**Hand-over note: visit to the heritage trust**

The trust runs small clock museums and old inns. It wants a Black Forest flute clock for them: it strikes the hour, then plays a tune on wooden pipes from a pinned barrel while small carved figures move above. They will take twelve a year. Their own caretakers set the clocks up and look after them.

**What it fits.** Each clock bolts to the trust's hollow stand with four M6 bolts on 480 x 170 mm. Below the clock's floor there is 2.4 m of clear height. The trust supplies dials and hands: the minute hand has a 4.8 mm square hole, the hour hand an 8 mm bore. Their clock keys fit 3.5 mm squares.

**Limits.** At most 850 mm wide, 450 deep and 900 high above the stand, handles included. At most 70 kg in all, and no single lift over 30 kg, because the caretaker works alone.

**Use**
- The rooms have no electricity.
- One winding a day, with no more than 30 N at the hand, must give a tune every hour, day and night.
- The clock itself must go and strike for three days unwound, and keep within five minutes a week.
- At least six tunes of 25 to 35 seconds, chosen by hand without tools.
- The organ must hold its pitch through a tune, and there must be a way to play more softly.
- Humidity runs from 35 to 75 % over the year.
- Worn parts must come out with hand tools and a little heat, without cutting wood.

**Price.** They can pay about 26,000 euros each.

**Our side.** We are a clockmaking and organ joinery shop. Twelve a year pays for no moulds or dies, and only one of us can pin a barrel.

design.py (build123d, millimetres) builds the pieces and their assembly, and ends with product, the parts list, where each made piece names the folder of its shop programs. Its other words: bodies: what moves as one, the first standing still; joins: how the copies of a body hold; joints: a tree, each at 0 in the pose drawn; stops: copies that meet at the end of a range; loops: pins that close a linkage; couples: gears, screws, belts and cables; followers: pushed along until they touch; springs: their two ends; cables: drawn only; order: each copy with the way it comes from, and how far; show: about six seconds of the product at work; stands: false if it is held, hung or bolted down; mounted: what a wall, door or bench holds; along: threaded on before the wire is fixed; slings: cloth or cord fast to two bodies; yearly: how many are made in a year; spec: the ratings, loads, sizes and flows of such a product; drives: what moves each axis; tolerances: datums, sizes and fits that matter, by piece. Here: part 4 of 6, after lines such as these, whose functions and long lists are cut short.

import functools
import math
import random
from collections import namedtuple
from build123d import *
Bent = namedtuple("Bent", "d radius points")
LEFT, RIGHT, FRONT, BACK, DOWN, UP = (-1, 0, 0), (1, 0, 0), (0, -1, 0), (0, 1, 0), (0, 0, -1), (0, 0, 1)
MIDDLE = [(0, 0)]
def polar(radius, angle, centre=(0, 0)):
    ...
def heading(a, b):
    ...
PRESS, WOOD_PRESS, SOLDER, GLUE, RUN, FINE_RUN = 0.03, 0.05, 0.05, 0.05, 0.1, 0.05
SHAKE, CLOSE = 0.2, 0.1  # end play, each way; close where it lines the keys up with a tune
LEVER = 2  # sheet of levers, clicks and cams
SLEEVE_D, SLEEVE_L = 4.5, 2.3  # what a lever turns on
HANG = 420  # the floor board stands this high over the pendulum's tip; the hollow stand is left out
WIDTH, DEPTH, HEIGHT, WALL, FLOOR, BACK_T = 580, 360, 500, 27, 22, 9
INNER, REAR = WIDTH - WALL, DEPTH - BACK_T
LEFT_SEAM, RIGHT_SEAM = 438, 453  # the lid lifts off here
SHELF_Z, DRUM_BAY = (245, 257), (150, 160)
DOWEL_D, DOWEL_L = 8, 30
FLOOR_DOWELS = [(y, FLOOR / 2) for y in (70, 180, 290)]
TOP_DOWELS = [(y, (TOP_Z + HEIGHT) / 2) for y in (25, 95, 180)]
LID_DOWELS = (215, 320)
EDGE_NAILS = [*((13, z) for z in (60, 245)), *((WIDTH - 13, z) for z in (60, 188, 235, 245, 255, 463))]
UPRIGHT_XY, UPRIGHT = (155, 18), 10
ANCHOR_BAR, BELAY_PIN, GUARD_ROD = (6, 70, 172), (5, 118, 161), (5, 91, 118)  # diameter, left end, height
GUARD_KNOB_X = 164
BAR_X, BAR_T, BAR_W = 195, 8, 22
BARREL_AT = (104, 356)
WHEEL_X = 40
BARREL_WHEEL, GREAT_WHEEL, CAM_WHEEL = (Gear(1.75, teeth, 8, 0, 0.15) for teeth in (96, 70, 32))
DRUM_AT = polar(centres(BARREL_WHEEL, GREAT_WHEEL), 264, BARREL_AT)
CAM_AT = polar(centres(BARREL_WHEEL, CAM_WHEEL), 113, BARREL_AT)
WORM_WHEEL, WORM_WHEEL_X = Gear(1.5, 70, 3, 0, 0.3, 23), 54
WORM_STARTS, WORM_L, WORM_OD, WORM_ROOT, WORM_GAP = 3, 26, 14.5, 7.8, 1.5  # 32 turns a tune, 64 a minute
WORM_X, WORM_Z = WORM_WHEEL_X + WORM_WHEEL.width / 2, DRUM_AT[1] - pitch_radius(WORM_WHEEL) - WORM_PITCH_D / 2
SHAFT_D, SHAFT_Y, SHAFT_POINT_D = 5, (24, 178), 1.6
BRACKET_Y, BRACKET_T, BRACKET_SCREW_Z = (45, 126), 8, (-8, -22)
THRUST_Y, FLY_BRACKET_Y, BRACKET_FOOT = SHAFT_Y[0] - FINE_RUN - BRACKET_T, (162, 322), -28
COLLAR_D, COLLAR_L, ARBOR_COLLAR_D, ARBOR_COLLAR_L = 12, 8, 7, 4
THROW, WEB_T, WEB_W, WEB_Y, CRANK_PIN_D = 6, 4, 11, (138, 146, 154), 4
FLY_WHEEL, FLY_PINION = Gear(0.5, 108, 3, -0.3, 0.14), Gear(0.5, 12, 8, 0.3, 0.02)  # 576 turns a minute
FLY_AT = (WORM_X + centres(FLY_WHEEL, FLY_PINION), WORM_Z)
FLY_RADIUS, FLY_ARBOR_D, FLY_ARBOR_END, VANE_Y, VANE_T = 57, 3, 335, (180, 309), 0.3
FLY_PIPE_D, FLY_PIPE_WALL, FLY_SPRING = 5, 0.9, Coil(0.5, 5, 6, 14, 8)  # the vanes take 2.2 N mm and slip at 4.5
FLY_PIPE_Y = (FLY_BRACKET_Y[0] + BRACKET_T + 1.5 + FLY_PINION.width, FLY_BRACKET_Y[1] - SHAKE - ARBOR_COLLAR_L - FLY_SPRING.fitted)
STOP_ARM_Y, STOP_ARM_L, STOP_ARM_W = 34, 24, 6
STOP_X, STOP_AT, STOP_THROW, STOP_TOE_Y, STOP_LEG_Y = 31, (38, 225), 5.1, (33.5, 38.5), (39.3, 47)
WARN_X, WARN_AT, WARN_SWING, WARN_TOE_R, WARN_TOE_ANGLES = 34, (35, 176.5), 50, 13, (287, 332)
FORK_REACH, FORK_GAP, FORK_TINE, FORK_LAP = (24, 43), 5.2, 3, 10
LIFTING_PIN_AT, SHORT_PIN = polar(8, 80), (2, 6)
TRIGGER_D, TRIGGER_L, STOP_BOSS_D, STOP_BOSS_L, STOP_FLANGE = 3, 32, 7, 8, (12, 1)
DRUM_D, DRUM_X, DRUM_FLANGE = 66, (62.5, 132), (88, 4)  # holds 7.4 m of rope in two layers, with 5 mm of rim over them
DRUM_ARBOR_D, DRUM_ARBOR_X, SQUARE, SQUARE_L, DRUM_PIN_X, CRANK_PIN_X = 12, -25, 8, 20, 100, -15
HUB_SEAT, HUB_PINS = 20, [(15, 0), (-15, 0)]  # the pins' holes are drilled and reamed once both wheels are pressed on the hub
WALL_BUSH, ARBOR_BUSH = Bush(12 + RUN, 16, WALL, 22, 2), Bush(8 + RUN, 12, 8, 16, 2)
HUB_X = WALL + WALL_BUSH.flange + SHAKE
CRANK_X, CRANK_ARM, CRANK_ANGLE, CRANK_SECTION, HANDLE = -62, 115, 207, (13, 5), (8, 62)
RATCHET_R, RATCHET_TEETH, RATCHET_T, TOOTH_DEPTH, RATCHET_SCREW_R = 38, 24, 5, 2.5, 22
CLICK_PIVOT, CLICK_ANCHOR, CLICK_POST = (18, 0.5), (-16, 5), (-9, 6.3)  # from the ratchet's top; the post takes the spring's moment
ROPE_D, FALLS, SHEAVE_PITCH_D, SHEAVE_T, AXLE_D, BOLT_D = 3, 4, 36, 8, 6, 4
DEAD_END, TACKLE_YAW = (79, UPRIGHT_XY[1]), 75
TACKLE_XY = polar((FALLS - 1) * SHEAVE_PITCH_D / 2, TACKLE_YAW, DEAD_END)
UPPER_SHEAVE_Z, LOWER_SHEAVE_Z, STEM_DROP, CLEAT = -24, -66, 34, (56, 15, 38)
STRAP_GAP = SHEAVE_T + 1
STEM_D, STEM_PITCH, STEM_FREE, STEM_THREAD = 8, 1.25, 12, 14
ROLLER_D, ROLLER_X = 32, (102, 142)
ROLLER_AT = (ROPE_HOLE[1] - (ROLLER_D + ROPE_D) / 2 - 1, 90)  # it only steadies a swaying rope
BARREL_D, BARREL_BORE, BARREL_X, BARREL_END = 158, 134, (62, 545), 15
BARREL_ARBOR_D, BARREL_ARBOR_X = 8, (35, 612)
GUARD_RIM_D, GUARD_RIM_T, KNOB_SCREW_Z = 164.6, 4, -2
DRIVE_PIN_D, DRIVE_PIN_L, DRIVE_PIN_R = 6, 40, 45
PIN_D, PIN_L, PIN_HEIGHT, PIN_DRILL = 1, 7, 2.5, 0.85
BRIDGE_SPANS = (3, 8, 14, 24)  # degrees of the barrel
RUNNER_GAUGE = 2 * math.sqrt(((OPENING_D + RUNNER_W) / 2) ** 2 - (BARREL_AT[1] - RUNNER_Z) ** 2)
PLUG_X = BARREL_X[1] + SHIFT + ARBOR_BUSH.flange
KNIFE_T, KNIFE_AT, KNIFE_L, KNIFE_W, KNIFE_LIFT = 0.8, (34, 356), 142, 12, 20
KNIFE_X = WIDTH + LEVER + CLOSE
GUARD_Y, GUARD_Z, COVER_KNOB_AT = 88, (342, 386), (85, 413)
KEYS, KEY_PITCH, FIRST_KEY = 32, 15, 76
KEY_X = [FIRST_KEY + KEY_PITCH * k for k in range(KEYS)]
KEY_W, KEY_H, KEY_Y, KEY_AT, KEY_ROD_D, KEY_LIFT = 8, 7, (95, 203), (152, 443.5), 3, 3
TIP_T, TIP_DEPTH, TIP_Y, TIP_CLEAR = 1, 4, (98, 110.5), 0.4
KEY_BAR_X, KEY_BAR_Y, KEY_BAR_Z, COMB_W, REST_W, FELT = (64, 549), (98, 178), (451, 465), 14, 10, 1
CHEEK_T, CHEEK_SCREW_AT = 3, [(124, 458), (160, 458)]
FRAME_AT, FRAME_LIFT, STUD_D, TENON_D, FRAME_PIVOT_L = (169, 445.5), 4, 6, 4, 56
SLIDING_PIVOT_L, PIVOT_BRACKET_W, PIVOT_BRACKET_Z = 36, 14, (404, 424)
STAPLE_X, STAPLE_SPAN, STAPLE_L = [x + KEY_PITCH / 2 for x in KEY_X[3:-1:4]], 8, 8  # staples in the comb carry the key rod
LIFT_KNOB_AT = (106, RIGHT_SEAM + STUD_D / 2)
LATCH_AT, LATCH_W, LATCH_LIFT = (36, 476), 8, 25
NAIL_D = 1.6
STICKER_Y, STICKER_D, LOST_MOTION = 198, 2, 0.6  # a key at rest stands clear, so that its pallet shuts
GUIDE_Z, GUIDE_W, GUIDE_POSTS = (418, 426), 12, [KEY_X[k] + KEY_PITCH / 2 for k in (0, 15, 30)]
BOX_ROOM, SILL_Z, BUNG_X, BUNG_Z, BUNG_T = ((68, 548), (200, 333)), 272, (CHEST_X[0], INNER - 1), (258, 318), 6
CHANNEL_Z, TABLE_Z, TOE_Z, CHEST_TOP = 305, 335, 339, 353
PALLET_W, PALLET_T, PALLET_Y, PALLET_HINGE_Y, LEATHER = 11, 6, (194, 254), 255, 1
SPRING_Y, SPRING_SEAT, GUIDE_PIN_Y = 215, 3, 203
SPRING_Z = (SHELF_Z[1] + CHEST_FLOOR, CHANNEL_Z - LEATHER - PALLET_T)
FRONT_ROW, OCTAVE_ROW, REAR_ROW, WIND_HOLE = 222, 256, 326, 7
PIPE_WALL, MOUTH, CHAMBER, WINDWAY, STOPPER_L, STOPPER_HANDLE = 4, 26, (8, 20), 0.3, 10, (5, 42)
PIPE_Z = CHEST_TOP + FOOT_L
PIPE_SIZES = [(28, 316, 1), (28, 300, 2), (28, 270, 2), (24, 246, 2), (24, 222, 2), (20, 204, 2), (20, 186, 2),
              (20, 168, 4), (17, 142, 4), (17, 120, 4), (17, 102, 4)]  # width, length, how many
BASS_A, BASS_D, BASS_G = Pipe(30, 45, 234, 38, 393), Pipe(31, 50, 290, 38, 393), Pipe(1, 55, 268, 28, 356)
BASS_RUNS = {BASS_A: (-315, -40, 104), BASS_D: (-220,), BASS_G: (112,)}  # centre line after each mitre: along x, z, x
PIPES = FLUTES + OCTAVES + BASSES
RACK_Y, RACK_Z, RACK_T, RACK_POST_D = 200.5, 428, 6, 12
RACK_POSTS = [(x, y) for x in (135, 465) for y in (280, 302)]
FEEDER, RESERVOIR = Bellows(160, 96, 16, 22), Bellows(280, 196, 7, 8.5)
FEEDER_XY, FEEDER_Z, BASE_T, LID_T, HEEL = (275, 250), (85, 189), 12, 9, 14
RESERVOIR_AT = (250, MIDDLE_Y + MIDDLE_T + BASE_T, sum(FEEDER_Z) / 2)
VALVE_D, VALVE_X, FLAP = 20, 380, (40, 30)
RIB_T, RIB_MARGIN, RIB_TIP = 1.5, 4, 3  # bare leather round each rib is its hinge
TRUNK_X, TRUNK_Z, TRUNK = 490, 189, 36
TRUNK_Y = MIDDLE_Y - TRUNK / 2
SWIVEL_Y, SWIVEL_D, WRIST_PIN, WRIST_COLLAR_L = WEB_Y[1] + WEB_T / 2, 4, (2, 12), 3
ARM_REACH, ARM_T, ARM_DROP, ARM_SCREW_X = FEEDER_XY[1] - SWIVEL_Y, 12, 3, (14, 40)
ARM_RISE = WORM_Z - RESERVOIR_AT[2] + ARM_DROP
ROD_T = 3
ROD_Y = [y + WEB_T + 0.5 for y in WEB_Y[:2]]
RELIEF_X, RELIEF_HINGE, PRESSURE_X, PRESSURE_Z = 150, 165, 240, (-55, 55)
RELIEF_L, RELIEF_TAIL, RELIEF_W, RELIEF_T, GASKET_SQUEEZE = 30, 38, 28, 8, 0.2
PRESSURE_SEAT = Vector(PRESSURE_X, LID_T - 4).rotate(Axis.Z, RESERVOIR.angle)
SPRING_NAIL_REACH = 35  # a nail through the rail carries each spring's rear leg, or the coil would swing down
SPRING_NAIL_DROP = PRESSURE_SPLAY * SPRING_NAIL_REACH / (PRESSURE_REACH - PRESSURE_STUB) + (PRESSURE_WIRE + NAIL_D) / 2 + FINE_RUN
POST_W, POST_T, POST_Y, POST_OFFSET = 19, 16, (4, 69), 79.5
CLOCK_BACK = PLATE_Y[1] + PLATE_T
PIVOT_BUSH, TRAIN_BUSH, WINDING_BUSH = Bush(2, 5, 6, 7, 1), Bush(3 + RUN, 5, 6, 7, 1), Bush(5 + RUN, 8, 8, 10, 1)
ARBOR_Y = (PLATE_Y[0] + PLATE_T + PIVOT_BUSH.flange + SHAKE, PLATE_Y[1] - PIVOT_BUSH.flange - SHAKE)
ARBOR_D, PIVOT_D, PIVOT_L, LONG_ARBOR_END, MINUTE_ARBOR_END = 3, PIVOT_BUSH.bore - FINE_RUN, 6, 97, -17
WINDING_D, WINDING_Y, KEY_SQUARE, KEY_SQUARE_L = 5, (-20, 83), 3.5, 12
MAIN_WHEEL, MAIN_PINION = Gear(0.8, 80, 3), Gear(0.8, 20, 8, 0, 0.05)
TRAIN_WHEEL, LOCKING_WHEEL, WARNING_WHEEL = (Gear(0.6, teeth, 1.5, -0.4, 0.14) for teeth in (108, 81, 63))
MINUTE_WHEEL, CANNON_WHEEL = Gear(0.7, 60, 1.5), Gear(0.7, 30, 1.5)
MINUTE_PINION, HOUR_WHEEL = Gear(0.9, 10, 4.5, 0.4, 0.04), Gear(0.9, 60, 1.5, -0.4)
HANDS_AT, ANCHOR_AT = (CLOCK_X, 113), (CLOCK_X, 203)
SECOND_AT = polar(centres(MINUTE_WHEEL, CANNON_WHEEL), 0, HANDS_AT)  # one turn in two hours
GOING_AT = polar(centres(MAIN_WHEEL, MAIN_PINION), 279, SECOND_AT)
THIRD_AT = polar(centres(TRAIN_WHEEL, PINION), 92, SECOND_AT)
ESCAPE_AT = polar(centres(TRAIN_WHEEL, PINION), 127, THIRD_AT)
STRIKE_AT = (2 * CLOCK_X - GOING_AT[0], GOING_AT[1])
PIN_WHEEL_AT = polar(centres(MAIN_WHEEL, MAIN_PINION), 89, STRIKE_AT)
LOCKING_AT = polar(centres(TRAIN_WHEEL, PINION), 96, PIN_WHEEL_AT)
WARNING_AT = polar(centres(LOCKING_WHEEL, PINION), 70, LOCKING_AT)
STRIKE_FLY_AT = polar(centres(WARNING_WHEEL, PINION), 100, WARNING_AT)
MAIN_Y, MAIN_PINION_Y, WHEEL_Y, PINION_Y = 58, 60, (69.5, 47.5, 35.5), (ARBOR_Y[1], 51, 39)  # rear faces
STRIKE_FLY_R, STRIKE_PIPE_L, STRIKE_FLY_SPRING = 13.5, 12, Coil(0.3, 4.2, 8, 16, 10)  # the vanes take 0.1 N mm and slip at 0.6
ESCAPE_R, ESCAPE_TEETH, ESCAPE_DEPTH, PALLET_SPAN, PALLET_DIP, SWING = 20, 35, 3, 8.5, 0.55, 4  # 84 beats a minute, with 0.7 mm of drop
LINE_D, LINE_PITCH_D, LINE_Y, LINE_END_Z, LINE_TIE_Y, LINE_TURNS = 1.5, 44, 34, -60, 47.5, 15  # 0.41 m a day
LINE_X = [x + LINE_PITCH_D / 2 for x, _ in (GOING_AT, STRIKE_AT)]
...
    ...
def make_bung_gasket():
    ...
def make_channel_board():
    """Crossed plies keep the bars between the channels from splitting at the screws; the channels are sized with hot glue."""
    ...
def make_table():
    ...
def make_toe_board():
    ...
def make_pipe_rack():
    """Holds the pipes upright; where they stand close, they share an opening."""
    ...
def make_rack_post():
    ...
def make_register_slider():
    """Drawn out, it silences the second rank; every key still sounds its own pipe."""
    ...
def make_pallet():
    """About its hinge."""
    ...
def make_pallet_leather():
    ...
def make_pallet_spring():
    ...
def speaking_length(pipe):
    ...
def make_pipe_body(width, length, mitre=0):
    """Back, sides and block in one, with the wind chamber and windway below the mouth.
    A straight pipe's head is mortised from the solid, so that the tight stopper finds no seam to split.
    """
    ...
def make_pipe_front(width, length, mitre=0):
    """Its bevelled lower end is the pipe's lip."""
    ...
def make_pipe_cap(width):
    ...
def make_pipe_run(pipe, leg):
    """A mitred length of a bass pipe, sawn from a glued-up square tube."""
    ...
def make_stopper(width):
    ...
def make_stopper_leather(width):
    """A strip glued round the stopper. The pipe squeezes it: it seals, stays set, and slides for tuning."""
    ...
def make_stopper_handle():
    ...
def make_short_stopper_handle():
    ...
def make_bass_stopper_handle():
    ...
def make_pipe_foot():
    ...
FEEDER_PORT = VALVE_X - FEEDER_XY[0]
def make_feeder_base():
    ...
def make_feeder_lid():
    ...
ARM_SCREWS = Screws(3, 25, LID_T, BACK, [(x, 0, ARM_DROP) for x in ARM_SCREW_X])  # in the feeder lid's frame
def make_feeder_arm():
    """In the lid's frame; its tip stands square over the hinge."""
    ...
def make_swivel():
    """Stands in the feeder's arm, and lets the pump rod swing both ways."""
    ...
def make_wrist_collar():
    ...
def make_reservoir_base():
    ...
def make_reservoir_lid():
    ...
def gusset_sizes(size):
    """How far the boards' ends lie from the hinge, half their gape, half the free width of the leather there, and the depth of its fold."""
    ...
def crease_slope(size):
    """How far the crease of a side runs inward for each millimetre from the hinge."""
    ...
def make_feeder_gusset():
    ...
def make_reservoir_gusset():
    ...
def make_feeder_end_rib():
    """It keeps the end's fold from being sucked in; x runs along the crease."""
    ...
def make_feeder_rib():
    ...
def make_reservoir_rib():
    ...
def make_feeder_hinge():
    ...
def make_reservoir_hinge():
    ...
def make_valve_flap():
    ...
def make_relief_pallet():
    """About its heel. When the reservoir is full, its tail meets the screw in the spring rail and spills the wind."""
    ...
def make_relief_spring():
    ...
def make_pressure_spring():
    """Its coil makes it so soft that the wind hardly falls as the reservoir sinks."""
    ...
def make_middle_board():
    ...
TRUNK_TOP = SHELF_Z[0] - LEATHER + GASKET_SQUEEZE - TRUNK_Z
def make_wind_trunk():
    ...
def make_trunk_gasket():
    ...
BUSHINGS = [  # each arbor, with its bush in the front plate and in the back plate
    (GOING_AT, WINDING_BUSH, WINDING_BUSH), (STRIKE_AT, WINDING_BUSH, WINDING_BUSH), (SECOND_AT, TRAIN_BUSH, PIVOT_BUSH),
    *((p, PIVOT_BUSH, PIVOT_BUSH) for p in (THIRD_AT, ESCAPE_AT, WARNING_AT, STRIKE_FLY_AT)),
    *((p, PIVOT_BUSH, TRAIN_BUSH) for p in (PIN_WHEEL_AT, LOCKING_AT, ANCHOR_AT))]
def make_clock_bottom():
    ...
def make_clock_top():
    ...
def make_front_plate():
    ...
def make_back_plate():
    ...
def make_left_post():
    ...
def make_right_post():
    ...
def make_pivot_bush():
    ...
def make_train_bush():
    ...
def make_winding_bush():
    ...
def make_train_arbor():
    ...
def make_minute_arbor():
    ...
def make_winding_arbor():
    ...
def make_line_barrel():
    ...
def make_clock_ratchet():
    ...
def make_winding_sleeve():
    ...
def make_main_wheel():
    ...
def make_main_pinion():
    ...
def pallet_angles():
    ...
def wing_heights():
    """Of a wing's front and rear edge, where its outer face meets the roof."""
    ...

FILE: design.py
def eased(grid, slope=0.36):
    """Raises each point of a relief that lies in a cleft too sharp for a round gouge."""
    grid = [[list(point) for point in row] for row in grid]
    rows, columns = len(grid), len(grid[0])
    diagonals = [[row[k + way * i] for i, row in enumerate(grid) if 0 <= k + way * i < columns] for way in (1, -1) for k in range(-rows, rows + columns)]
    for line in [*grid, *zip(*grid), *diagonals] * 12:
        for a, b, c in zip(line, line[1:], line[2:]):
            near, far = math.dist(a[:2], b[:2]), math.dist(b[:2], c[:2])
            b[2] = max(b[2], (a[2] * far + c[2] * near - 2 * slope * near * far) / (near + far))
    return [[tuple(point) for point in row] for row in grid]


def make_crag():
    """Ridges and boulders, carved in relief."""
    chance = random.Random(3)

    def height(point):
        best = 12
        for a, b, half, high in CRAG_RIDGES:
            run = Vector(b) - Vector(a)
            off = (point - Vector(a) - run * min(max((point - Vector(a)).dot(run) / run.dot(run), 0), 1)).length
            best = max(best, high - 0.8 * off * off / half)
        return best + chance.uniform(-0.6, 0.6)

    wide, top = CRAG_SKYLINE[-1][0], max(y for _, y in CRAG_SKYLINE) + CRAG_CELL
    with BuildPart() as part:
        add(chip_carved(eased([[(x, y, height(Vector(x, y))) for y in range(0, top + 1, CRAG_CELL)] for x in range(0, wide + 1, CRAG_CELL)])))
        pocket(outline([(wide + 1, top + 1), (-1, top + 1), (-1, CRAG_SKYLINE[0][1]), *CRAG_SKYLINE, (wide + 1, CRAG_SKYLINE[-1][1])]), "z", (-1, 50))
    return part.part


def make_tree():
    """An egg-shaped crown in high relief, chipped into leaves."""
    chance, grid = random.Random(5), []
    for row in range(35):
        level = math.sin(math.radians(row * 88 / 34)) * 0.35 + 0.65 * row / 34
        girth = max(math.sqrt(1 - (abs(level - 0.25) / 0.755) ** 2.4) if level > 0.25 else 1 - 2.4 * (0.25 - level) ** 2, 0.2)
        half = girth * (TREE_D / 2 + chance.uniform(-0.7, 0.7))
        points = []
        for k in range(25):
            across = math.sin(math.radians((k - 12) * 5.5)) / math.sin(math.radians(66))
            leaf = chance.uniform(0.3, 1.6) * (1 if (row + k) % 2 else -1) * girth
            points.append((across * half, level * TREE_H, 5 + (TREE_DEPTH - 6) * girth * math.sqrt(1.001 - across * across) + leaf))
        grid.append(points)
    with BuildPart() as part:
        add(chip_carved(eased(grid)))
        holes([(0, 0, TREE_TRUNK_D)], BACK, TREE_TRUNK_D + FINE_RUN, 20)
    return part.part


def make_tree_trunk():
    return rod(TREE_TRUNK_D, NICHE_FLOOR + TRUNK_H + 20, 0)


# ======== Bought parts

def slotted(head, z):
    block(span(0, 2 * head), span(0, head / 8), (z - head / 7, z + 1), Mode.SUBTRACT)


@functools.cache
def make_wood_screw(d, length):
    with BuildPart() as part:
        add(turned([(0, -length), (0.1, -length), (d / 2, 1.2 * d - length), (d / 2, -d / 2), (d, 0), (0, 0)]))
        slotted(2 * d, 0)
    return part.part


@functools.cache
def make_countersunk_screw(d, length):  # ISO 10642
    with BuildPart() as part:
        add(turned([(0, -length), (d / 2 - 0.4, -length), (d / 2, 0.4 - length), (d / 2, -0.62 * d), (1.12 * d, 0), (0, 0)]))
        with BuildSketch():
            RegularPolygon(0.36 * d, 6)
        extrude(amount=-0.44 * d, mode=Mode.SUBTRACT)
    return part.part


@functools.cache
def make_pan_screw(d, length, point=0.36):  # ISO 7045, or pointed for wood
    tip = 0.3 if point > 1 else d / 2 - point
    head, high = (4, 3.1) if d == 4 else (2.8, 2.4)
    with BuildPart() as part:
        add(turned([(0, -length), (tip, -length), (d / 2, point - length), (d / 2, 0), (head, 0), (head, high / 2), (0.6 * head, high), (0, high)]))
        slotted(2 * d, high)
    return part.part


def make_set_screw(d=3):  # ISO 4026, as long as it is thick
    with BuildPart() as part:
        add(turned([(0, -d), (0.38 * d, -d), (d / 2, -0.88 * d), (d / 2, 0), (0, 0)]))
        with BuildSketch():
            RegularPolygon(d / 4, 6, major_radius=False)
        extrude(amount=-0.4 * d, mode=Mode.SUBTRACT)
    return part.part


def make_rod_staple():
    legs, tip = span(0, STAPLE_SPAN), STAPLE_L - PIN_D
    return bent(Bent(PIN_D, 0.6, [(0, legs[0], tip), (0, legs[0], -PIN_D / 2), (0, legs[1], -PIN_D / 2), (0, legs[1], tip)]))


def make_nut():  # ISO 4032 M4
    with BuildSketch() as shape:
        RegularPolygon(3.5, 6, major_radius=False)
    return plate(shape.sketch, 3.2, (4, MIDDLE))


def make_lock_nut():  # ISO 10511 M4
    with BuildPart() as part:
        add([make_nut(), stepped((6.6, 5), bore=4, lead=0.5)])
    return part.part


def make_spring_pin():  # ISO 8752 3x16, as driven
    return plate(disc(3 + FINE_RUN) - oblong((0, 2), span(0, 0.2)), 16, (1.8, MIDDLE))


def make_e_clip():  # DIN 6799 9
    return plate(disc(18.5) - oblong((0, 10), span(0, 7.6)), 1.1, (9, MIDDLE))


def make_dowel():
    with BuildPart() as part:
        Cylinder(DOWEL_D / 2, DOWEL_L)
        chamfer(part.edges().filter_by(GeomType.CIRCLE), 1)
    return part.part


def make_nail(d=NAIL_D, length=20):
    return turned([(0, -length), (d / 2, 1.6 * d - length), (d / 2, 0), (d, 0), (0, 0.75 * d, 1.1 * d)])


# ======== Places

CASE = Pos(0, 0, HANG)


def at(x, y, z, yaw=0):
    return CASE * Location((x, y, z), yaw)


def across(x, centre, angle=0):
    """On an axis that runs left to right through (y, z); the piece's z points right."""
    return at(x, *centre) * Plane.YZ.location * Rot(0, 0, angle)


def facing(centre, y, angle=0):
    """On an axis that runs back to front through (x, z); the piece's z points to the viewer."""
    return at(centre[0], y, centre[1]) * Plane.XZ.location * Rot(0, 0, angle)


def pointing(point, way, frame=CASE):
    return frame * Plane(point, z_dir=way).location


def driven(*sets, frame=CASE):
    return [pointing(p, -Vector(s.way), frame) * (make_countersunk_screw if s.machine else make_wood_screw)(s.d, s.length) for s in sets for p in s.points]


def meshed(gear, centre, mate, mate_centre):
    """The angle at which a gear stands in mesh with a mate that stands at 0."""
    line = heading(mate_centre, centre)
    return (line + 180 + (180 + line * mate.teeth) / gear.teeth) % (360 / gear.teeth)


GREAT_ANGLE = meshed(GREAT_WHEEL, DRUM_AT, BARREL_WHEEL, BARREL_AT)
WORM_ANGLE = (270 - GREAT_ANGLE) * WORM_WHEEL.teeth / WORM_STARTS
WORM_AT = (WORM_X, WORM_Z)
BARREL = across(BARREL_X[0], BARREL_AT)
DRUM = across(DRUM_X[0] - RATCHET_T, DRUM_AT, GREAT_ANGLE)
CRANK = across(CRANK_X, DRUM_AT, CRANK_ANGLE)
LINE_BARRELS = [facing(p, CLOCK_RATCHET_Y) for p in (GOING_AT, STRIKE_AT)]
CLICKS = [across(WORM_WHEEL_X + WORM_WHEEL.width, DRUM_AT, GREAT_ANGLE) * Pos(0, RATCHET_R),
          *(facing(p, MAIN_Y - MAIN_WHEEL.width) * Pos(0, CLOCK_RATCHET_R) for p in (GOING_AT, STRIKE_AT))]

SET_COLLARS = [facing(WORM_AT, STOP_ARM_Y + LEVER + COLLAR_L, -90), across(WHEEL_X + CAM_WHEEL.width, CAM_AT, -90),
               across(HANGER_X[1] - HANGER_D / 2 - SHAKE - COLLAR_L, CAM_AT, -90), across(HANGER_X[1] + HANGER_D / 2 + SHAKE, CAM_AT, -90),
               across(ROLLER_X[0] - SHAKE - COLLAR_L, ROLLER_AT), across(ROLLER_X[1] + SHAKE, ROLLER_AT),
               *(across(x, CAM_AT, -90) for x in (CAM_X[0] - COLLAR_L, CAM_X[1] + CAM_T + GUIDE_DISC_T, CAM_X[2] - COLLAR_L))]
STOP_PIVOTS = [across(WALL, p) for p in (STOP_AT, WARN_AT)]
TUNE_KNOB = across(BARREL_ARBOR_X[1] - 1, BARREL_AT)
FLY_SPRINGS = [facing(FLY_AT, FLY_PIPE_Y[1] + FLY_SPRING.fitted), facing(STRIKE_FLY_AT, PINION_Y[2] + STRIKE_PIPE_L + STRIKE_FLY_SPRING.fitted)]
TACKLE = at(*TACKLE_XY, 0, TACKLE_YAW)
BLOCK = TACKLE * Pos(0, 0, LOWER_SHEAVE_Z)
SHEAVES = [TACKLE * Pos(0, 0, UPPER_SHEAVE_Z), *(BLOCK * Pos(side * SHEAVE_PITCH_D, 0, 0) for side in (-1, 1))]
STEMS = [BLOCK * Pos(0, 0, -STEM_DROP), *(at(x, LINE_Y, LINE_END_Z) for x in LINE_X)]
UPRIGHT_DISC = Plane.XZ.location
FEEDERS = [at(*FEEDER_XY, z) * Rot(180, 0, 0) for z in FEEDER_Z[::-1]]
FEEDER_LIDS = [place * Rot(0, 0, FEEDER.angle) for place in FEEDERS]
STORE = at(*RESERVOIR_AT)
STORE_LID = STORE * Rot(0, 0, RESERVOIR.angle)
ON_BOARD = Rot(-90, 0, 0)
RELIEF = STORE_LID * Pos(RELIEF_HINGE, LID_T + LEATHER)
PRESSURE_SPRINGS = [STORE * Pos(PRESSURE_SEAT.X, PRESSURE_SEAT.Y, z) for z in PRESSURE_Z]
CRANK_PINS = [(WORM_X, WORM_Z + side * THROW) for side in (1, -1)]
WRIST_PINS = [(FEEDER_XY[0], z - ARM_DROP + ARM_RISE) for z in FEEDER_Z[::-1]]
SWIVELS = [at(x, SWIVEL_Y, z, yaw) for (x, z), yaw in zip(WRIST_PINS, (0, 180))]
TRAINS = [  # each pinion of nine, the wheel that drives it, and its plane
    (THIRD_AT, TRAIN_WHEEL, SECOND_AT, 0), (ESCAPE_AT, TRAIN_WHEEL, THIRD_AT, 1), (LOCKING_AT, TRAIN_WHEEL, PIN_WHEEL_AT, 0),
    (WARNING_AT, LOCKING_WHEEL, LOCKING_AT, 1), (STRIKE_FLY_AT, WARNING_WHEEL, WARNING_AT, 2)]
ESCAPE_ANGLE = pallet_angles()[0] - math.degrees((PALLET_DIP + 0.05) / ESCAPE_R)
PINNED_WHEELS = [(facing(PIN_WHEEL_AT, WHEEL_Y[0]), HAMMER_PINS), (facing(WARNING_AT, WHEEL_Y[2]), WARNING_PINS), (facing(SECOND_AT, MOTION_Y), MINUTE_PINS),
                 (facing(HANDS_AT, MOTION_Y, meshed(CANNON_WHEEL, HANDS_AT, MINUTE_WHEEL, SECOND_AT)), CANNON_PINS)]
CLUTCH_Y = MOTION_Y - MINUTE_WHEEL.width - 0.5 - MINUTE_PINION.width
COUNT_Y = CLOCK_BACK + 1 + COUNT_WHEEL.width
ARBOR_COLLARS = [*(facing(SECOND_AT, y) for y in (ARBOR_Y[0] + ARBOR_COLLAR_L, MOTION_Y + ARBOR_COLLAR_L, CLUTCH_Y - 0.55)),
                 facing(ANCHOR_AT, ARBOR_Y[1]), facing(HANDS_AT, CANNON_END - SHAKE), facing(FLY_AT, FLY_BRACKET_Y[1] + BRACKET_T + SHAKE + ARBOR_COLLAR_L),
                 *(place * Pos(0, 0, -ARBOR_COLLAR_L) for place in FLY_SPRINGS),
                 *(facing(p, REAR_LEVER_Y + ARBOR_COLLAR_L) for p in (PIN_WHEEL_AT, ANCHOR_AT))]
RELEASE = at(RELEASE_AT[0] + RELEASE_ROOT[0], 0, RELEASE_AT[1] + RELEASE_ROOT[1])
HAMMER = at(HAMMER_AT[0], 0, HAMMER_AT[1])
HAMMER_TAIL, WARNING_ARM = facing(HAMMER_AT, WHEEL_Y[0] - 4.5), facing(LIFT_AT, WHEEL_Y[2] - 5)
BOSSES = [HAMMER_TAIL * Pos(0, 0, LEVER), facing(DETENT_AT, REAR_LEVER_Y + BOSS_L)]
LIFTING_BOSSES = [WARNING_ARM * Pos(0, 0, LEVER), *(facing(p, REAR_LEVER_Y + BOSS_L) for p in (LIFT_AT, LOCKING_AT))]
WINGS = [CASE * Plane((NICHE_X + side * WING_START[0], WING_START[1], STAGE), x_dir=(*polar(1, 90 + side * SPLAY), 0), z_dir=(*polar(1, side * SPLAY), 0)).location
         * Pos(0, 0, side * NICHE_WALL / 2) for side in (-1, 1)]
WING_BRAID = Location((WING_L / 2, sum(wing_heights()) / 2 - BRAID_W / 2 - 0.5, 0), 3)
STILES = [(NICHE_X + side * (NICHE_W - STILE_W) / 2, HEIGHT) for side in (-1, 1)]
SEATS = [at(*COBBLER_XY, STOOL_TOP, -90), at(*DRINKER_XY, CASK_TOP, DRINKER_LEGS_YAW)]
TORSOS = [at(*COBBLER_XY, STOOL_TOP + HIPS_H, -90), at(*DRINKER_XY, CASK_TOP + HIPS_H)]
SHOULDERS = [place * Pos(0, *SHOULDER) for place in TORSOS]
HEADS = [place * Location((0, TORSO_ROWS[-1][3], NECK), yaw) for place, yaw in zip(TORSOS, (15, 12))]
ANKLES = [seat * Pos(side * KNEE[0], KNEE[1], -SHIN_ROWS[-1][0]) for seat in SEATS for side in (-1, 1)]
RESTING_ARM = SHOULDERS[1] * Location((ARM_OFFSET, 0, 0), (WORK_ARM_DROOP + 2, 0, 0))
JUG = RESTING_ARM * Location((0, *WORK_ARM[-1][:2]), (heading(WORK_ARM[-1], WORK_ARM[-2]), 0, 0)) * Pos(0, JUG_SEAT - JUG_NECK)
CRADLE_RAIL_X = [CASK_AT[0] + side * (CRADLE_W + CRADLE_RAIL[0]) / 2 for side in (-1, 1)]


def wire_end(wire, frame):
    return pointing(wire.points[-1], Vector(wire.points[-1]) - Vector(wire.points[-2]), frame)


def hand(rows, frame):
    return pointing((0, *rows[-1][:2]), (0, rows[-1][0] - rows[-2][0], rows[-1][1] - rows[-2][1]), frame)


def rib_place(size, frame, origin, crease, edge, outward):
    """On the outside of a fold's half, which runs from its crease to a board's edge."""
    normal = Vector(crease).cross(Vector(edge)).normalized()
    lift = math.copysign(LEATHER + RIB_T / 2, normal.dot(Vector(outward)))
    return frame * Rot(0, 0, size.angle / 2) * Plane(origin, x_dir=crease, z_dir=normal).location * Pos(0, 0, lift)


def side_ribs(size, frame):
    reach, gape, _, _ = gusset_sizes(size)
    return [rib_place(size, frame, (0, 0, side * size.width / 2), (1, 0, -side * crease_slope(size)), (reach, y, 0), (0, 0, side)) for side in (-1, 1) for y in (-gape, gape)]


def end_ribs(size, frame):
    reach, gape, _, depth = gusset_sizes(size)
    return [rib_place(size, frame, (reach + depth, 0, 0), UP, (-depth, y, 0), RIGHT) for y in (-gape, gape)]


def pipe_legs(pipe):
    """The start of each straight length of a pipe."""
    runs = BASS_RUNS.get(pipe, ())
    legs = [(at(*pipe_xy(pipe), PIPE_Z), 0)]
    for length in [pipe.length, *map(abs, runs)][:-1]:
        legs.append((legs[-1][0] * Location((0, 0, length), (0, math.copysign(90, runs[0]), 0)), legs[-1][1] + length))
    return legs


def stopper_place(pipe):
    place, along = pipe_legs(pipe)[-1]
    return place * Pos(0, 0, MOUTH + speaking_length(pipe) - along)


def rank(size, make):
    piece = make(*PIPE_SIZES[size][:2])
    return [pipe_legs(pipe)[0][0] * piece for pipe in PIPES if pipe[3:] == PIPE_SIZES[size][:2]]


def caps(width):
    cap = make_pipe_cap(width)
    return [pipe_legs(pipe)[0][0] * cap for pipe in PIPES if pipe.width == width]


def stoppers(width, make):
    piece = make(width)
    return [stopper_place(pipe) * piece for pipe in PIPES if pipe.width == width]


def handle_of(pipe):
    return "Bass stopper handle" if pipe == BASS_A else "Short stopper handle" if pipe[3:] == PIPE_SIZES[6][:2] else "Stopper handle"


def handles(name, piece):
    return [stopper_place(pipe) * Pos(0, 0, STOPPER_L - 6) * piece for pipe in PIPES if handle_of(pipe) == name]


def notes(length, piece, lift=0):
    return [BARREL * note_place(note) * Pos(0, 0, lift) * piece for note in pinning() if note[0] == length]


def several(places, piece):
    return [place * piece for place in places]


if __name__ == "__main__":
    assembly = Compound(children=[
        CASE * make_floor(),  # Floor-1
        CASE * make_left_side(),  # Left side-1
        CASE * make_right_side(),  # Right side-1
        CASE * make_left_lid_side(),  # Left lid side-1
        CASE * make_right_lid_side(),  # Right lid side-1
        CASE * make_top_board(),  # Top board-1
        CASE * make_rail(),  # Rail-1
        CASE * make_shelf(),  # Shelf-1
        CASE * make_back_board(),  # Back board-1
        CASE * make_spring_rail(),  # Spring rail-1
        *several([at(0, y, SHELF_Z[1]) for y in span(BARREL_AT[0], RUNNER_GAUGE)], make_barrel_runner()),  # Barrel runner
        *several([*(across(x, p) for spots in (FLOOR_DOWELS, TOP_DOWELS) for x in (WALL, INNER) for p in spots),
                  *(at(x, y, z) for x, z in ((WALL / 2, LEFT_SEAM), (INNER + WALL / 2, RIGHT_SEAM)) for y in LID_DOWELS)], make_dowel()),  # Dowel
        *driven(BACK_SCREWS, SPRING_RAIL_SCREWS),  # Back screw
        *several([facing(p, 0) for p in EDGE_NAILS], make_nail()),  # Edge nail
        CASE * make_upright(),  # Upright-1
        CASE * make_bearing_bar(),  # Bearing bar-1
        *driven(IRON_FOOT_SCREWS, UPRIGHT_SCREW),  # Iron screw
        *driven(BAR_SCREW),  # Bar screw
        across(ANCHOR_BAR[1], (UPRIGHT_XY[1], ANCHOR_BAR[2])) * make_anchor_bar(),  # Anchor bar-1
        across(BELAY_PIN[1], (UPRIGHT_XY[1], BELAY_PIN[2])) * make_belaying_pin(),  # Belaying pin-1
        across(GUARD_ROD[1], (UPRIGHT_XY[1], GUARD_ROD[2])) * make_guard_rod(),  # Guard rod-1
        across(GUARD_KNOB_X + 4.5, (UPRIGHT_XY[1], GUARD_ROD[2])) * make_guard_knob(),  # Guard knob-1

        *several([pointing((WALL + WALL_BUSH.flange, *p), LEFT) for p in (DRUM_AT, BARREL_AT)], make_wall_bush()),  # Wall bush
        *several([across(BAR_X - ARBOR_BUSH.flange, DRUM_AT), across(PLUG_X - ARBOR_BUSH.flange, BARREL_AT)], make_arbor_bush()),  # Arbor bush
        across(DRUM_ARBOR_X, DRUM_AT, GREAT_ANGLE) * make_drum_arbor(),  # Drum arbor-1
        DRUM * make_drum(),  # Drum-1
        DRUM * make_drum_ratchet(),  # Drum ratchet-1
        *driven(RATCHET_SCREWS, frame=DRUM),  # Ratchet screw
        pointing((-30, 0, 0), RIGHT, across(DRUM_PIN_X, DRUM_AT, GREAT_ANGLE)) * rod(4, 60),  # Drum pin-1
        across(HUB_X, DRUM_AT, GREAT_ANGLE) * make_great_wheel_hub(),  # Great wheel hub-1
        across(WHEEL_X, DRUM_AT, GREAT_ANGLE) * make_great_wheel(),  # Great wheel-1
        across(WORM_WHEEL_X, DRUM_AT, GREAT_ANGLE) * make_worm_wheel(),  # Worm wheel-1
        *several([across(WHEEL_X + 1, DRUM_AT, GREAT_ANGLE) * Pos(*p) for p in HUB_PINS], rod(3, 16)),  # Cross pin
        pointing((-8, 0, 0), RIGHT, across(CRANK_PIN_X, DRUM_AT, GREAT_ANGLE)) * make_spring_pin(),  # Socket pin-1
        across(CRANK_X, DRUM_AT, GREAT_ANGLE) * make_crank_socket(),  # Crank socket-1
        CRANK * make_crank_arm(),  # Crank arm-1
        CRANK * Pos(CRANK_ARM, 0, CRANK_SECTION[1] - HANDLE[1]) * make_crank_handle(),  # Crank handle-1
        *several([place * Pos(0, 0, 0.15) for place in CLICKS], make_click()),  # Click
        *several(CLICKS, make_click_spring()),  # Click spring
        *several([place * Pos(*CLICK_POST, -SHORT_PIN[1] / 2) for place in CLICKS], rod(*SHORT_PIN, 0.2)),  # Click post
        *several([place * Pos(*CLICK_PIVOT) for place in CLICKS], make_pivot_sleeve()),  # Pivot sleeve
        *several([place * Pos(*CLICK_PIVOT, SLEEVE_L) for place in CLICKS], make_pan_screw(3, 5)),  # Pivot screw
        across(ROLLER_X[0], ROLLER_AT) * make_rope_roller(),  # Rope roller-1
        across(ROLLER_X[0] - COLLAR_L - 1, ROLLER_AT) * make_roller_stud(),  # Roller stud-1
        *several(SET_COLLARS, make_set_collar()),  # Set collar
        *several([*(pointing((SHAFT_D / 2 + 3, 0, COLLAR_L / 2), RIGHT, place) for place in SET_COLLARS), at(WALL + BRACKET_T / 2, FRAME_AT[0], FRAME_AT[1] + STUD_D / 2 + 3),
                  pointing((BARREL_ARBOR_D / 2 + 3, 0, KNOB_SCREW_Z), RIGHT, TUNE_KNOB)], make_set_screw()),  # Set screw

        CASE * Plane((WORM_X, DRUM_AT[0], WORM_Z), x_dir=UP, z_dir=BACK).location * Rot(0, 0, WORM_ANGLE) * make_worm(),  # Worm-1
        facing(WORM_AT, WEB_Y[0] + WEB_T) * make_worm_shaft(),  # Worm shaft-1
        facing(WORM_AT, SHAFT_Y[1]) * make_fly_shaft(),  # Fly shaft-1
        *several([facing(WORM_AT, WEB_Y[0] + WEB_T), facing(WORM_AT, WEB_Y[2] + WEB_T, 180)], make_outer_web()),  # Outer web
        facing(WORM_AT, WEB_Y[1] + WEB_T) * make_middle_web(),  # Middle web-1
        *several([facing(p, y + WEB_T) for p, y in zip(CRANK_PINS, WEB_Y[1:])], make_crank_pin()),  # Crank pin
        *several([facing(a, y + ROD_T, heading(a, b)) for a, b, y in zip(CRANK_PINS, WRIST_PINS, ROD_Y)], make_pump_rod()),  # Pump rod
        *several([facing(WORM_AT, y + BRACKET_T) for y in BRACKET_Y], make_shaft_bracket()),  # Shaft bracket
        *driven(BRACKET_SCREWS, PIVOT_BRACKET_SCREWS),  # Bracket screw
        facing(WORM_AT, STOP_ARM_Y + LEVER) * make_stop_arm(),  # Stop arm-1
        facing(WORM_AT, THRUST_Y + BRACKET_T) * make_thrust_bracket(),  # Thrust bracket-1
        *several([facing(WORM_AT, y + BRACKET_T) for y in FLY_BRACKET_Y], make_fly_bracket()),  # Fly bracket
        facing(WORM_AT, SHAFT_Y[1] - 2) * make_fly_wheel(),  # Fly wheel-1
        facing(FLY_AT, FLY_PIPE_Y[0], meshed(FLY_PINION, FLY_AT, FLY_WHEEL, WORM_AT)) * make_fly_pinion(),  # Fly pinion-1
        facing(FLY_AT, FLY_ARBOR_END) * make_fly_arbor(),  # Fly arbor-1
        facing(FLY_AT, FLY_PIPE_Y[1]) * make_fly_pipe(),  # Fly pipe-1
        FLY_SPRINGS[0] * make_fly_spring(),  # Fly spring-1
        *several([at(FLY_AT[0], 0, FLY_AT[1]) * Rot(0, a, 0) * Pos(0, 0, FLY_PIPE_D / 2) for a in (90, 270)], make_fly_vane()),  # Fly vane
        across(STOP_X, STOP_AT) * make_stop_lever(),  # Stop lever-1
        across(WARN_X, WARN_AT) * make_warning_lever(),  # Warning lever-1
        pointing((-FORK_REACH[1], -(FORK_GAP + WIRE_D) / 2, LEVER + WIRE_D / 2), RIGHT, across(WARN_X, WARN_AT)) * make_fork_wire(),  # Fork wire-1
        across(WARN_X + LEVER - SHORT_PIN[1], WARN_AT) * Pos(*LIFTING_PIN_AT) * rod(*SHORT_PIN, 0.2),  # Lifting pin-1
        *several(STOP_PIVOTS, make_stop_lever_sleeve()),  # Stop lever sleeve
        *several([place * Pos(0, 0, STOP_FLANGE[1] + CLOSE) for place in STOP_PIVOTS], make_stop_boss()),  # Stop boss
        *several([place * Pos(0, 0, STOP_SLEEVE_L) for place in STOP_PIVOTS], make_pan_screw(2.9, 25, 2.3)),  # Stop screw
        *several([across(KNIFE_X + KNIFE_T + CLOSE, KNIFE_AT), *(across(KNIFE_X + KNIFE_T + CLOSE + LEVER, p) for p in COVER_STUDS[1:]),
                  across(WIDTH + 0.55 + LEVER, LATCH_AT)], make_pan_screw(2.9, 16, 2.3)),  # Lever screw

        *several([TACKLE * Pos(0, v) for _, v in CLEAT_SPOTS[::2]], make_sheave_cleat()),  # Sheave cleat
        *driven(CLEAT_SCREWS),  # Cleat screw
        SHEAVES[0] * UPRIGHT_DISC * Pos(0, 0, -20) * rod(AXLE_D, 40),  # Cleat axle-1
        *several([place * UPRIGHT_DISC * Pos(0, 0, -SHEAVE_T / 2) for place in SHEAVES], make_rope_sheave()),  # Rope sheave
        *several([BLOCK * UPRIGHT_DISC * Pos(0, 0, z) for z in (-STRAP_GAP / 2 - LEVER, STRAP_GAP / 2)], make_block_cheek()),  # Block cheek
        STEMS[0] * UPRIGHT_DISC * Pos(0, 0, -7) * rod(BOLT_D, 14),  # Block pin-1
        *several([place * UPRIGHT_DISC * Pos(0, 0, -STRAP_GAP / 2) for place in SHEAVES[1:]], make_sheave_sleeve()),  # Sheave sleeve
        *several([place * UPRIGHT_DISC * Pos(0, 0, STRAP_GAP / 2 + LEVER) for place in SHEAVES[1:]], make_pan_screw(BOLT_D, 20)),  # Block screw
        *several([pointing((0, STRAP_GAP / 2 + LEVER, 0), BACK, place) for place in SHEAVES[1:]], make_lock_nut()),  # Block nut
        *several(STEMS, make_weight_stem()),  # Weight stem
        STEMS[0] * Pos(0, 0, -STEM_FREE) * make_music_weight(),  # Music weight-1
        *several([place * Pos(0, 0, -STEM_FREE) for place in STEMS[1:]], make_clock_weight()),  # Clock weight

        across(0, BARREL_AT) * make_barrel_hub(),  # Barrel hub-1
        across(-1.3, BARREL_AT) * make_e_clip(),  # Hub clip-1
        across(WHEEL_X, BARREL_AT) * make_barrel_wheel(),  # Barrel wheel-1
        across(STOP_X - 1, BARREL_AT) * make_stop_cam(),  # Stop cam-1
        across(WHEEL_X, BARREL_AT) * Pos(DRIVE_PIN_R, 0) * rod(DRIVE_PIN_D, DRIVE_PIN_L, 0.6),  # Drive pin-1
        BARREL * make_barrel(),  # Barrel-1
        *several([BARREL, across(BARREL_X[1] - BARREL_END, BARREL_AT)], make_barrel_end()),  # Barrel end
        across(BARREL_ARBOR_X[0], BARREL_AT) * make_barrel_arbor(),  # Barrel arbor-1
        BARREL * Pos(0, 0, -GUARD_RIM_T) * make_guard_rim(),  # Guard rim-1
        TUNE_KNOB * make_tune_knob(),  # Tune knob-1
        *notes(0, make_barrel_pin(), PIN_FOOT),  # Barrel pin
        *notes(BRIDGE_SPANS[0], make_short_bridge()),  # Short bridge
        *notes(BRIDGE_SPANS[1], make_medium_bridge()),  # Medium bridge
        *notes(BRIDGE_SPANS[2], make_long_bridge()),  # Long bridge
        *notes(BRIDGE_SPANS[3], make_drone_bridge()),  # Drone bridge
        CASE * make_cover_plate(),  # Cover plate-1
        CASE * make_cover_plug(),  # Cover plug-1
        CASE * make_cover_cleat(),  # Cover cleat-1
        *driven(PLUG_SCREWS, COVER_SCREWS, PLAQUE_SCREWS),  # Cover screw
        across(WIDTH + LEVER, COVER_KNOB_AT) * make_cover_knob(),  # Cover knob-1
        across(KNIFE_X, KNIFE_AT) * make_tune_knife(),  # Tune knife-1
        across(WIDTH + LEVER, KNIFE_AT) * make_knife_sleeve(),  # Knife sleeve-1
        pointing((KNIFE_X + KNIFE_T + 9, KNIFE_AT[0] + KNIFE_L, KNIFE_AT[1]), LEFT) * make_knife_knob(),  # Knife knob-1
        across(KNIFE_X + KNIFE_T + CLOSE, COVER_STUDS[1]) * make_knife_guard(),  # Knife guard-1
        *several([across(WIDTH + LEVER, p) for p in COVER_STUDS[1:]], make_guard_spacer()),  # Guard spacer

        CASE * make_key_bar(),  # Key bar-1
        at(KEY_BAR_X[0], KEY_BAR_Y[1] - REST_W, KEY_AT[1] + KEY_H / 2) * make_key_felt(),  # Key felt-1
        CASE * make_left_key_cheek(),  # Left key cheek-1
        CASE * make_right_key_cheek(),  # Right key cheek-1
        *driven(LEFT_CHEEK_SCREWS, RIGHT_CHEEK_SCREWS),  # Cheek screw
        across(KEY_BAR_X[0] - CHEEK_T, KEY_AT) * make_key_rod(),  # Key rod-1
        *several([at(x, KEY_AT[0], KEY_AT[1] - KEY_ROD_D / 2) for x in STAPLE_X], make_rod_staple()),  # Rod staple
        pointing((KEY_BAR_X[1] + FRAME_PIVOT_L, *FRAME_AT), LEFT) * make_frame_pivot(),  # Frame pivot-1

        across(KEY_BAR_X[0] - SLIDING_PIVOT_L, FRAME_AT) * make_sliding_pivot(),  # Sliding pivot-1
        CASE * make_pivot_bracket(),  # Pivot bracket-1
        pointing((WIDTH + 18, *LIFT_KNOB_AT), LEFT) * make_lift_knob(),  # Lift knob-1
        across(WIDTH + 0.55, LATCH_AT) * make_frame_latch(),  # Frame latch-1
        *several([across(WIDTH, LATCH_AT), facing(SECOND_AT, CLUTCH_Y)], stepped((7, 0.5), bore=3.2, lead=0)),  # Wave washer
        *several([at(x, *KEY_AT) for x in KEY_X], make_key()),  # Key
        *several([across(x - TIP_T / 2, KEY_AT) for x in KEY_X], make_key_tip()),  # Key tip
        *several([at(x, STICKER_Y, CHANNEL_Z - LEATHER) for x in KEY_X], make_sticker()),  # Sticker
        CASE * make_sticker_guide(),  # Sticker guide-1
        *several([at(x, STICKER_Y, TABLE_Z - 15) for x in GUIDE_POSTS], make_guide_post()),  # Guide post

        CASE * make_pallet_box(),  # Pallet box-1
        CASE * make_bung(),  # Bung-1
        facing((0, 0), BUNG_Y + BUNG_T + LEATHER) * make_bung_gasket(),  # Bung gasket-1
        *driven(BUNG_SCREWS),  # Bung screw
        CASE * make_channel_board(),  # Channel board-1
        CASE * make_table(),  # Table-1
        CASE * make_toe_board(),  # Toe board-1
        *driven(CHEST_SCREWS),  # Chest screw
        *driven(TOE_SCREWS),  # Toe screw
        at(0, 0, RACK_Z) * make_pipe_rack(),  # Pipe rack-1
        *several([at(*p, TOE_Z) for p in RACK_POSTS], make_rack_post()),  # Rack post
        at(0, OCTAVE_ROW, TOE_Z) * make_register_slider(),  # Register slider-1
        *several([at(x, PALLET_HINGE_Y, CHANNEL_Z - LEATHER) for x in KEY_X], make_pallet()),  # Pallet
        *several([at(x, PALLET_HINGE_Y, CHANNEL_Z - LEATHER) for x in KEY_X], make_pallet_leather()),  # Pallet leather
        *several([at(x, SPRING_Y, SPRING_Z[0]) for x in KEY_X], make_pallet_spring()),  # Pallet spring
        *several([pointing((x - KEY_PITCH / 2, GUIDE_PIN_Y, CHANNEL_Z - 11), DOWN) for x in KEY_X], make_nail()),  # Guide nail

        *rank(0, make_pipe_body),  # Pipe body 316
        *rank(1, make_pipe_body),  # Pipe body 300
        *rank(2, make_pipe_body),  # Pipe body 270
        *rank(3, make_pipe_body),  # Pipe body 246
        *rank(4, make_pipe_body),  # Pipe body 222
        *rank(5, make_pipe_body),  # Pipe body 204
        *rank(6, make_pipe_body),  # Pipe body 186
        *rank(7, make_pipe_body),  # Pipe body 168
        *rank(8, make_pipe_body),  # Pipe body 142
        *rank(9, make_pipe_body),  # Pipe body 120
        *rank(10, make_pipe_body),  # Pipe body 102
        *rank(0, make_pipe_front),  # Pipe front 316
        *rank(1, make_pipe_front),  # Pipe front 300
        *rank(2, make_pipe_front),  # Pipe front 270
        *rank(3, make_pipe_front),  # Pipe front 246
        *rank(4, make_pipe_front),  # Pipe front 222
        *rank(5, make_pipe_front),  # Pipe front 204
        *rank(6, make_pipe_front),  # Pipe front 186
        *rank(7, make_pipe_front),  # Pipe front 168
        *rank(8, make_pipe_front),  # Pipe front 142
        *rank(9, make_pipe_front),  # Pipe front 120
        *rank(10, make_pipe_front),  # Pipe front 102
        *several([pipe_legs(pipe)[0][0] for pipe in (BASS_A, BASS_D)], make_pipe_body(*BASS_A[3:], 1)),  # Pipe body 393
        *several([pipe_legs(pipe)[0][0] for pipe in (BASS_A, BASS_D)], make_pipe_front(*BASS_A[3:], 1)),  # Pipe front 393
        pipe_legs(BASS_G)[0][0] * make_pipe_body(*BASS_G[3:], -1),  # Pipe body 356-1
        pipe_legs(BASS_G)[0][0] * make_pipe_front(*BASS_G[3:], -1),  # Pipe front 356-1
        pipe_legs(BASS_A)[1][0] * make_pipe_run(BASS_A, 0),  # Pipe run 315-1
        pipe_legs(BASS_A)[2][0] * make_pipe_run(BASS_A, 1),  # Pipe run 40-1
        pipe_legs(BASS_A)[3][0] * make_pipe_run(BASS_A, 2),  # Pipe run 104-1
        pipe_legs(BASS_D)[1][0] * make_pipe_run(BASS_D, 0),  # Pipe run 220-1
        pipe_legs(BASS_G)[1][0] * make_pipe_run(BASS_G, 0),  # Pipe run 112-1
        *caps(17),  # Pipe cap 17
        *caps(20),  # Pipe cap 20
        *caps(24),  # Pipe cap 24
        *caps(28),  # Pipe cap 28
        *caps(38),  # Pipe cap 38
        *stoppers(17, make_stopper),  # Stopper 17
        *stoppers(20, make_stopper),  # Stopper 20
        *stoppers(24, make_stopper),  # Stopper 24
        *stoppers(28, make_stopper),  # Stopper 28
        *stoppers(38, make_stopper),  # Stopper 38
        *stoppers(17, make_stopper_leather),  # Stopper leather 17
        *stoppers(20, make_stopper_leather),  # Stopper leather 20
        *stoppers(24, make_stopper_leather),  # Stopper leather 24
        *stoppers(28, make_stopper_leather),  # Stopper leather 28
        *stoppers(38, make_stopper_leather),  # Stopper leather 38
        *handles("Stopper handle", make_stopper_handle()),  # Stopper handle
        *handles("Short stopper handle", make_short_stopper_handle()),  # Short stopper handle
        stopper_place(BASS_A) * Pos(0, 0, STOPPER_L - 6) * make_bass_stopper_handle(),  # Bass stopper handle-1
        *several([at(*pipe_xy(pipe), CHEST_TOP) for pipe in PIPES], make_pipe_foot()),  # Pipe foot

        CASE * make_middle_board(),  # Middle board-1
        *driven(MIDDLE_SCREWS),  # Middle screw
        *several(FEEDERS, make_feeder_base()),  # Feeder base
        *several(FEEDER_LIDS, make_feeder_lid()),  # Feeder lid
        *several(FEEDER_LIDS, make_feeder_arm()),  # Feeder arm
        *[screw for lid in FEEDER_LIDS for screw in driven(ARM_SCREWS, frame=lid)],  # Arm screw
        *several(SWIVELS, make_swivel()),  # Swivel
        *several([place * Pos(0, 0, z) for place in SWIVELS for z in span(-ARM_RISE - WRIST_COLLAR_L / 2, ARM_T + WRIST_COLLAR_L + 2 * SHAKE)], make_wrist_collar()),  # Wrist collar
        *several([pointing((0, 2.5, 0), FRONT, place) for place in SWIVELS], rod(*WRIST_PIN, 0.2)),  # Wrist pin
        *several(FEEDERS, make_feeder_hinge()),  # Feeder hinge
        *several([place * Rot(0, 0, FEEDER.angle / 2) for place in FEEDERS], make_feeder_gusset()),  # Feeder gusset
        *several([place for frame in FEEDERS for place in side_ribs(FEEDER, frame)], make_feeder_rib()),  # Feeder rib
        *several([place for frame in FEEDERS for place in end_ribs(FEEDER, frame)], make_feeder_end_rib()),  # Feeder end rib
        STORE * make_reservoir_base(),  # Reservoir base-1
        STORE_LID * make_reservoir_lid(),  # Reservoir lid-1
        STORE * make_reservoir_hinge(),  # Reservoir hinge-1
        STORE * Rot(0, 0, RESERVOIR.angle / 2) * make_reservoir_gusset(),  # Reservoir gusset-1
        *several(side_ribs(RESERVOIR, STORE), make_reservoir_rib()),  # Reservoir rib
        *several([*(lid * Pos(FEEDER_PORT, -LEATHER) * ON_BOARD for lid in FEEDER_LIDS), *(at(VALVE_X, RESERVOIR_AT[1], z) * ON_BOARD for z in FEEDER_Z),
                  RELIEF * Pos(FLAP[0] / 2 - RELIEF_L, -LEATHER) * ON_BOARD], make_valve_flap()),  # Valve flap
        RELIEF * make_relief_pallet(),  # Relief pallet-1
        RELIEF * make_relief_spring(),  # Relief spring-1
        *driven(RELIEF_SCREW),  # Relief screw
        *several(PRESSURE_SPRINGS, make_pressure_spring()),  # Pressure spring
        *several([pointing((RESERVOIR_AT[0] + PRESSURE_SEAT.X - SPRING_NAIL_REACH, DEPTH, RESERVOIR_AT[2] + z - SPRING_NAIL_DROP), BACK) for z in PRESSURE_Z], make_nail()),  # Spring nail
        at(TRUNK_X, TRUNK_Y, TRUNK_Z) * make_wind_trunk(),  # Wind trunk-1
        at(TRUNK_X, TRUNK_Y, TRUNK_Z + TRUNK_TOP) * make_trunk_gasket(),  # Trunk gasket-1

        CASE * make_clock_bottom(),  # Clock bottom-1
        CASE * make_clock_top(),  # Clock top-1
        CASE * make_front_plate(),  # Front plate-1
        CASE * make_back_plate(),  # Back plate-1
        *several([at(0, y - POST_Y[0], 0) for y in POST_Y], make_left_post()),  # Left post
        *several([at(0, y - POST_Y[0], 0) for y in POST_Y], make_right_post()),  # Right post
        *driven(CLOCK_LOWER_SCREWS, CLOCK_UPPER_SCREWS, SEAT_SCREWS),  # Clock screw
        *several([facing(p, ARBOR_Y[0] - SHAKE) for p, front, _ in BUSHINGS if front == PIVOT_BUSH]
                 + [pointing((x, ARBOR_Y[1] + SHAKE, z), BACK) for (x, z), _, back in BUSHINGS if back == PIVOT_BUSH], make_pivot_bush()),  # Pivot bush
        *several([facing(SECOND_AT, ARBOR_Y[0] - SHAKE)]
                 + [pointing((x, ARBOR_Y[1] + SHAKE, z), BACK) for (x, z), _, back in BUSHINGS if back == TRAIN_BUSH], make_train_bush()),  # Train bush
        *several([facing(p, ARBOR_Y[0] - SHAKE) for p in (GOING_AT, STRIKE_AT)]
                 + [pointing((x, ARBOR_Y[1] + SHAKE, z), BACK) for x, z in (GOING_AT, STRIKE_AT)], make_winding_bush()),  # Winding bush
        *several([facing(p, WINDING_Y[1]) for p in (GOING_AT, STRIKE_AT)], make_winding_arbor()),  # Winding arbor
        *several(LINE_BARRELS, make_line_barrel()),  # Line barrel
        *several(LINE_BARRELS, make_clock_ratchet()),  # Clock ratchet
        *[screw for place in LINE_BARRELS for screw in driven(CLOCK_RATCHET_SCREWS, frame=place)],  # Ratchet screw
        *several([facing(p, ARBOR_Y[1]) for p in (GOING_AT, STRIKE_AT)], make_winding_sleeve()),  # Winding sleeve
        *several([facing(p, MAIN_Y) for p in (GOING_AT, STRIKE_AT)], make_main_wheel()),  # Main wheel
        *several([facing(p, MAIN_PINION_Y, meshed(MAIN_PINION, p, MAIN_WHEEL, q)) for p, q in ((SECOND_AT, GOING_AT), (PIN_WHEEL_AT, STRIKE_AT))], make_main_pinion()),  # Main pinion
        pointing((SECOND_AT[0], MINUTE_ARBOR_END, SECOND_AT[1]), BACK) * make_minute_arbor(),  # Minute arbor-1
        *several([facing(p, ARBOR_Y[1] + PIVOT_L) for p in (THIRD_AT, ESCAPE_AT, WARNING_AT, STRIKE_FLY_AT)], make_train_arbor()),  # Train arbor
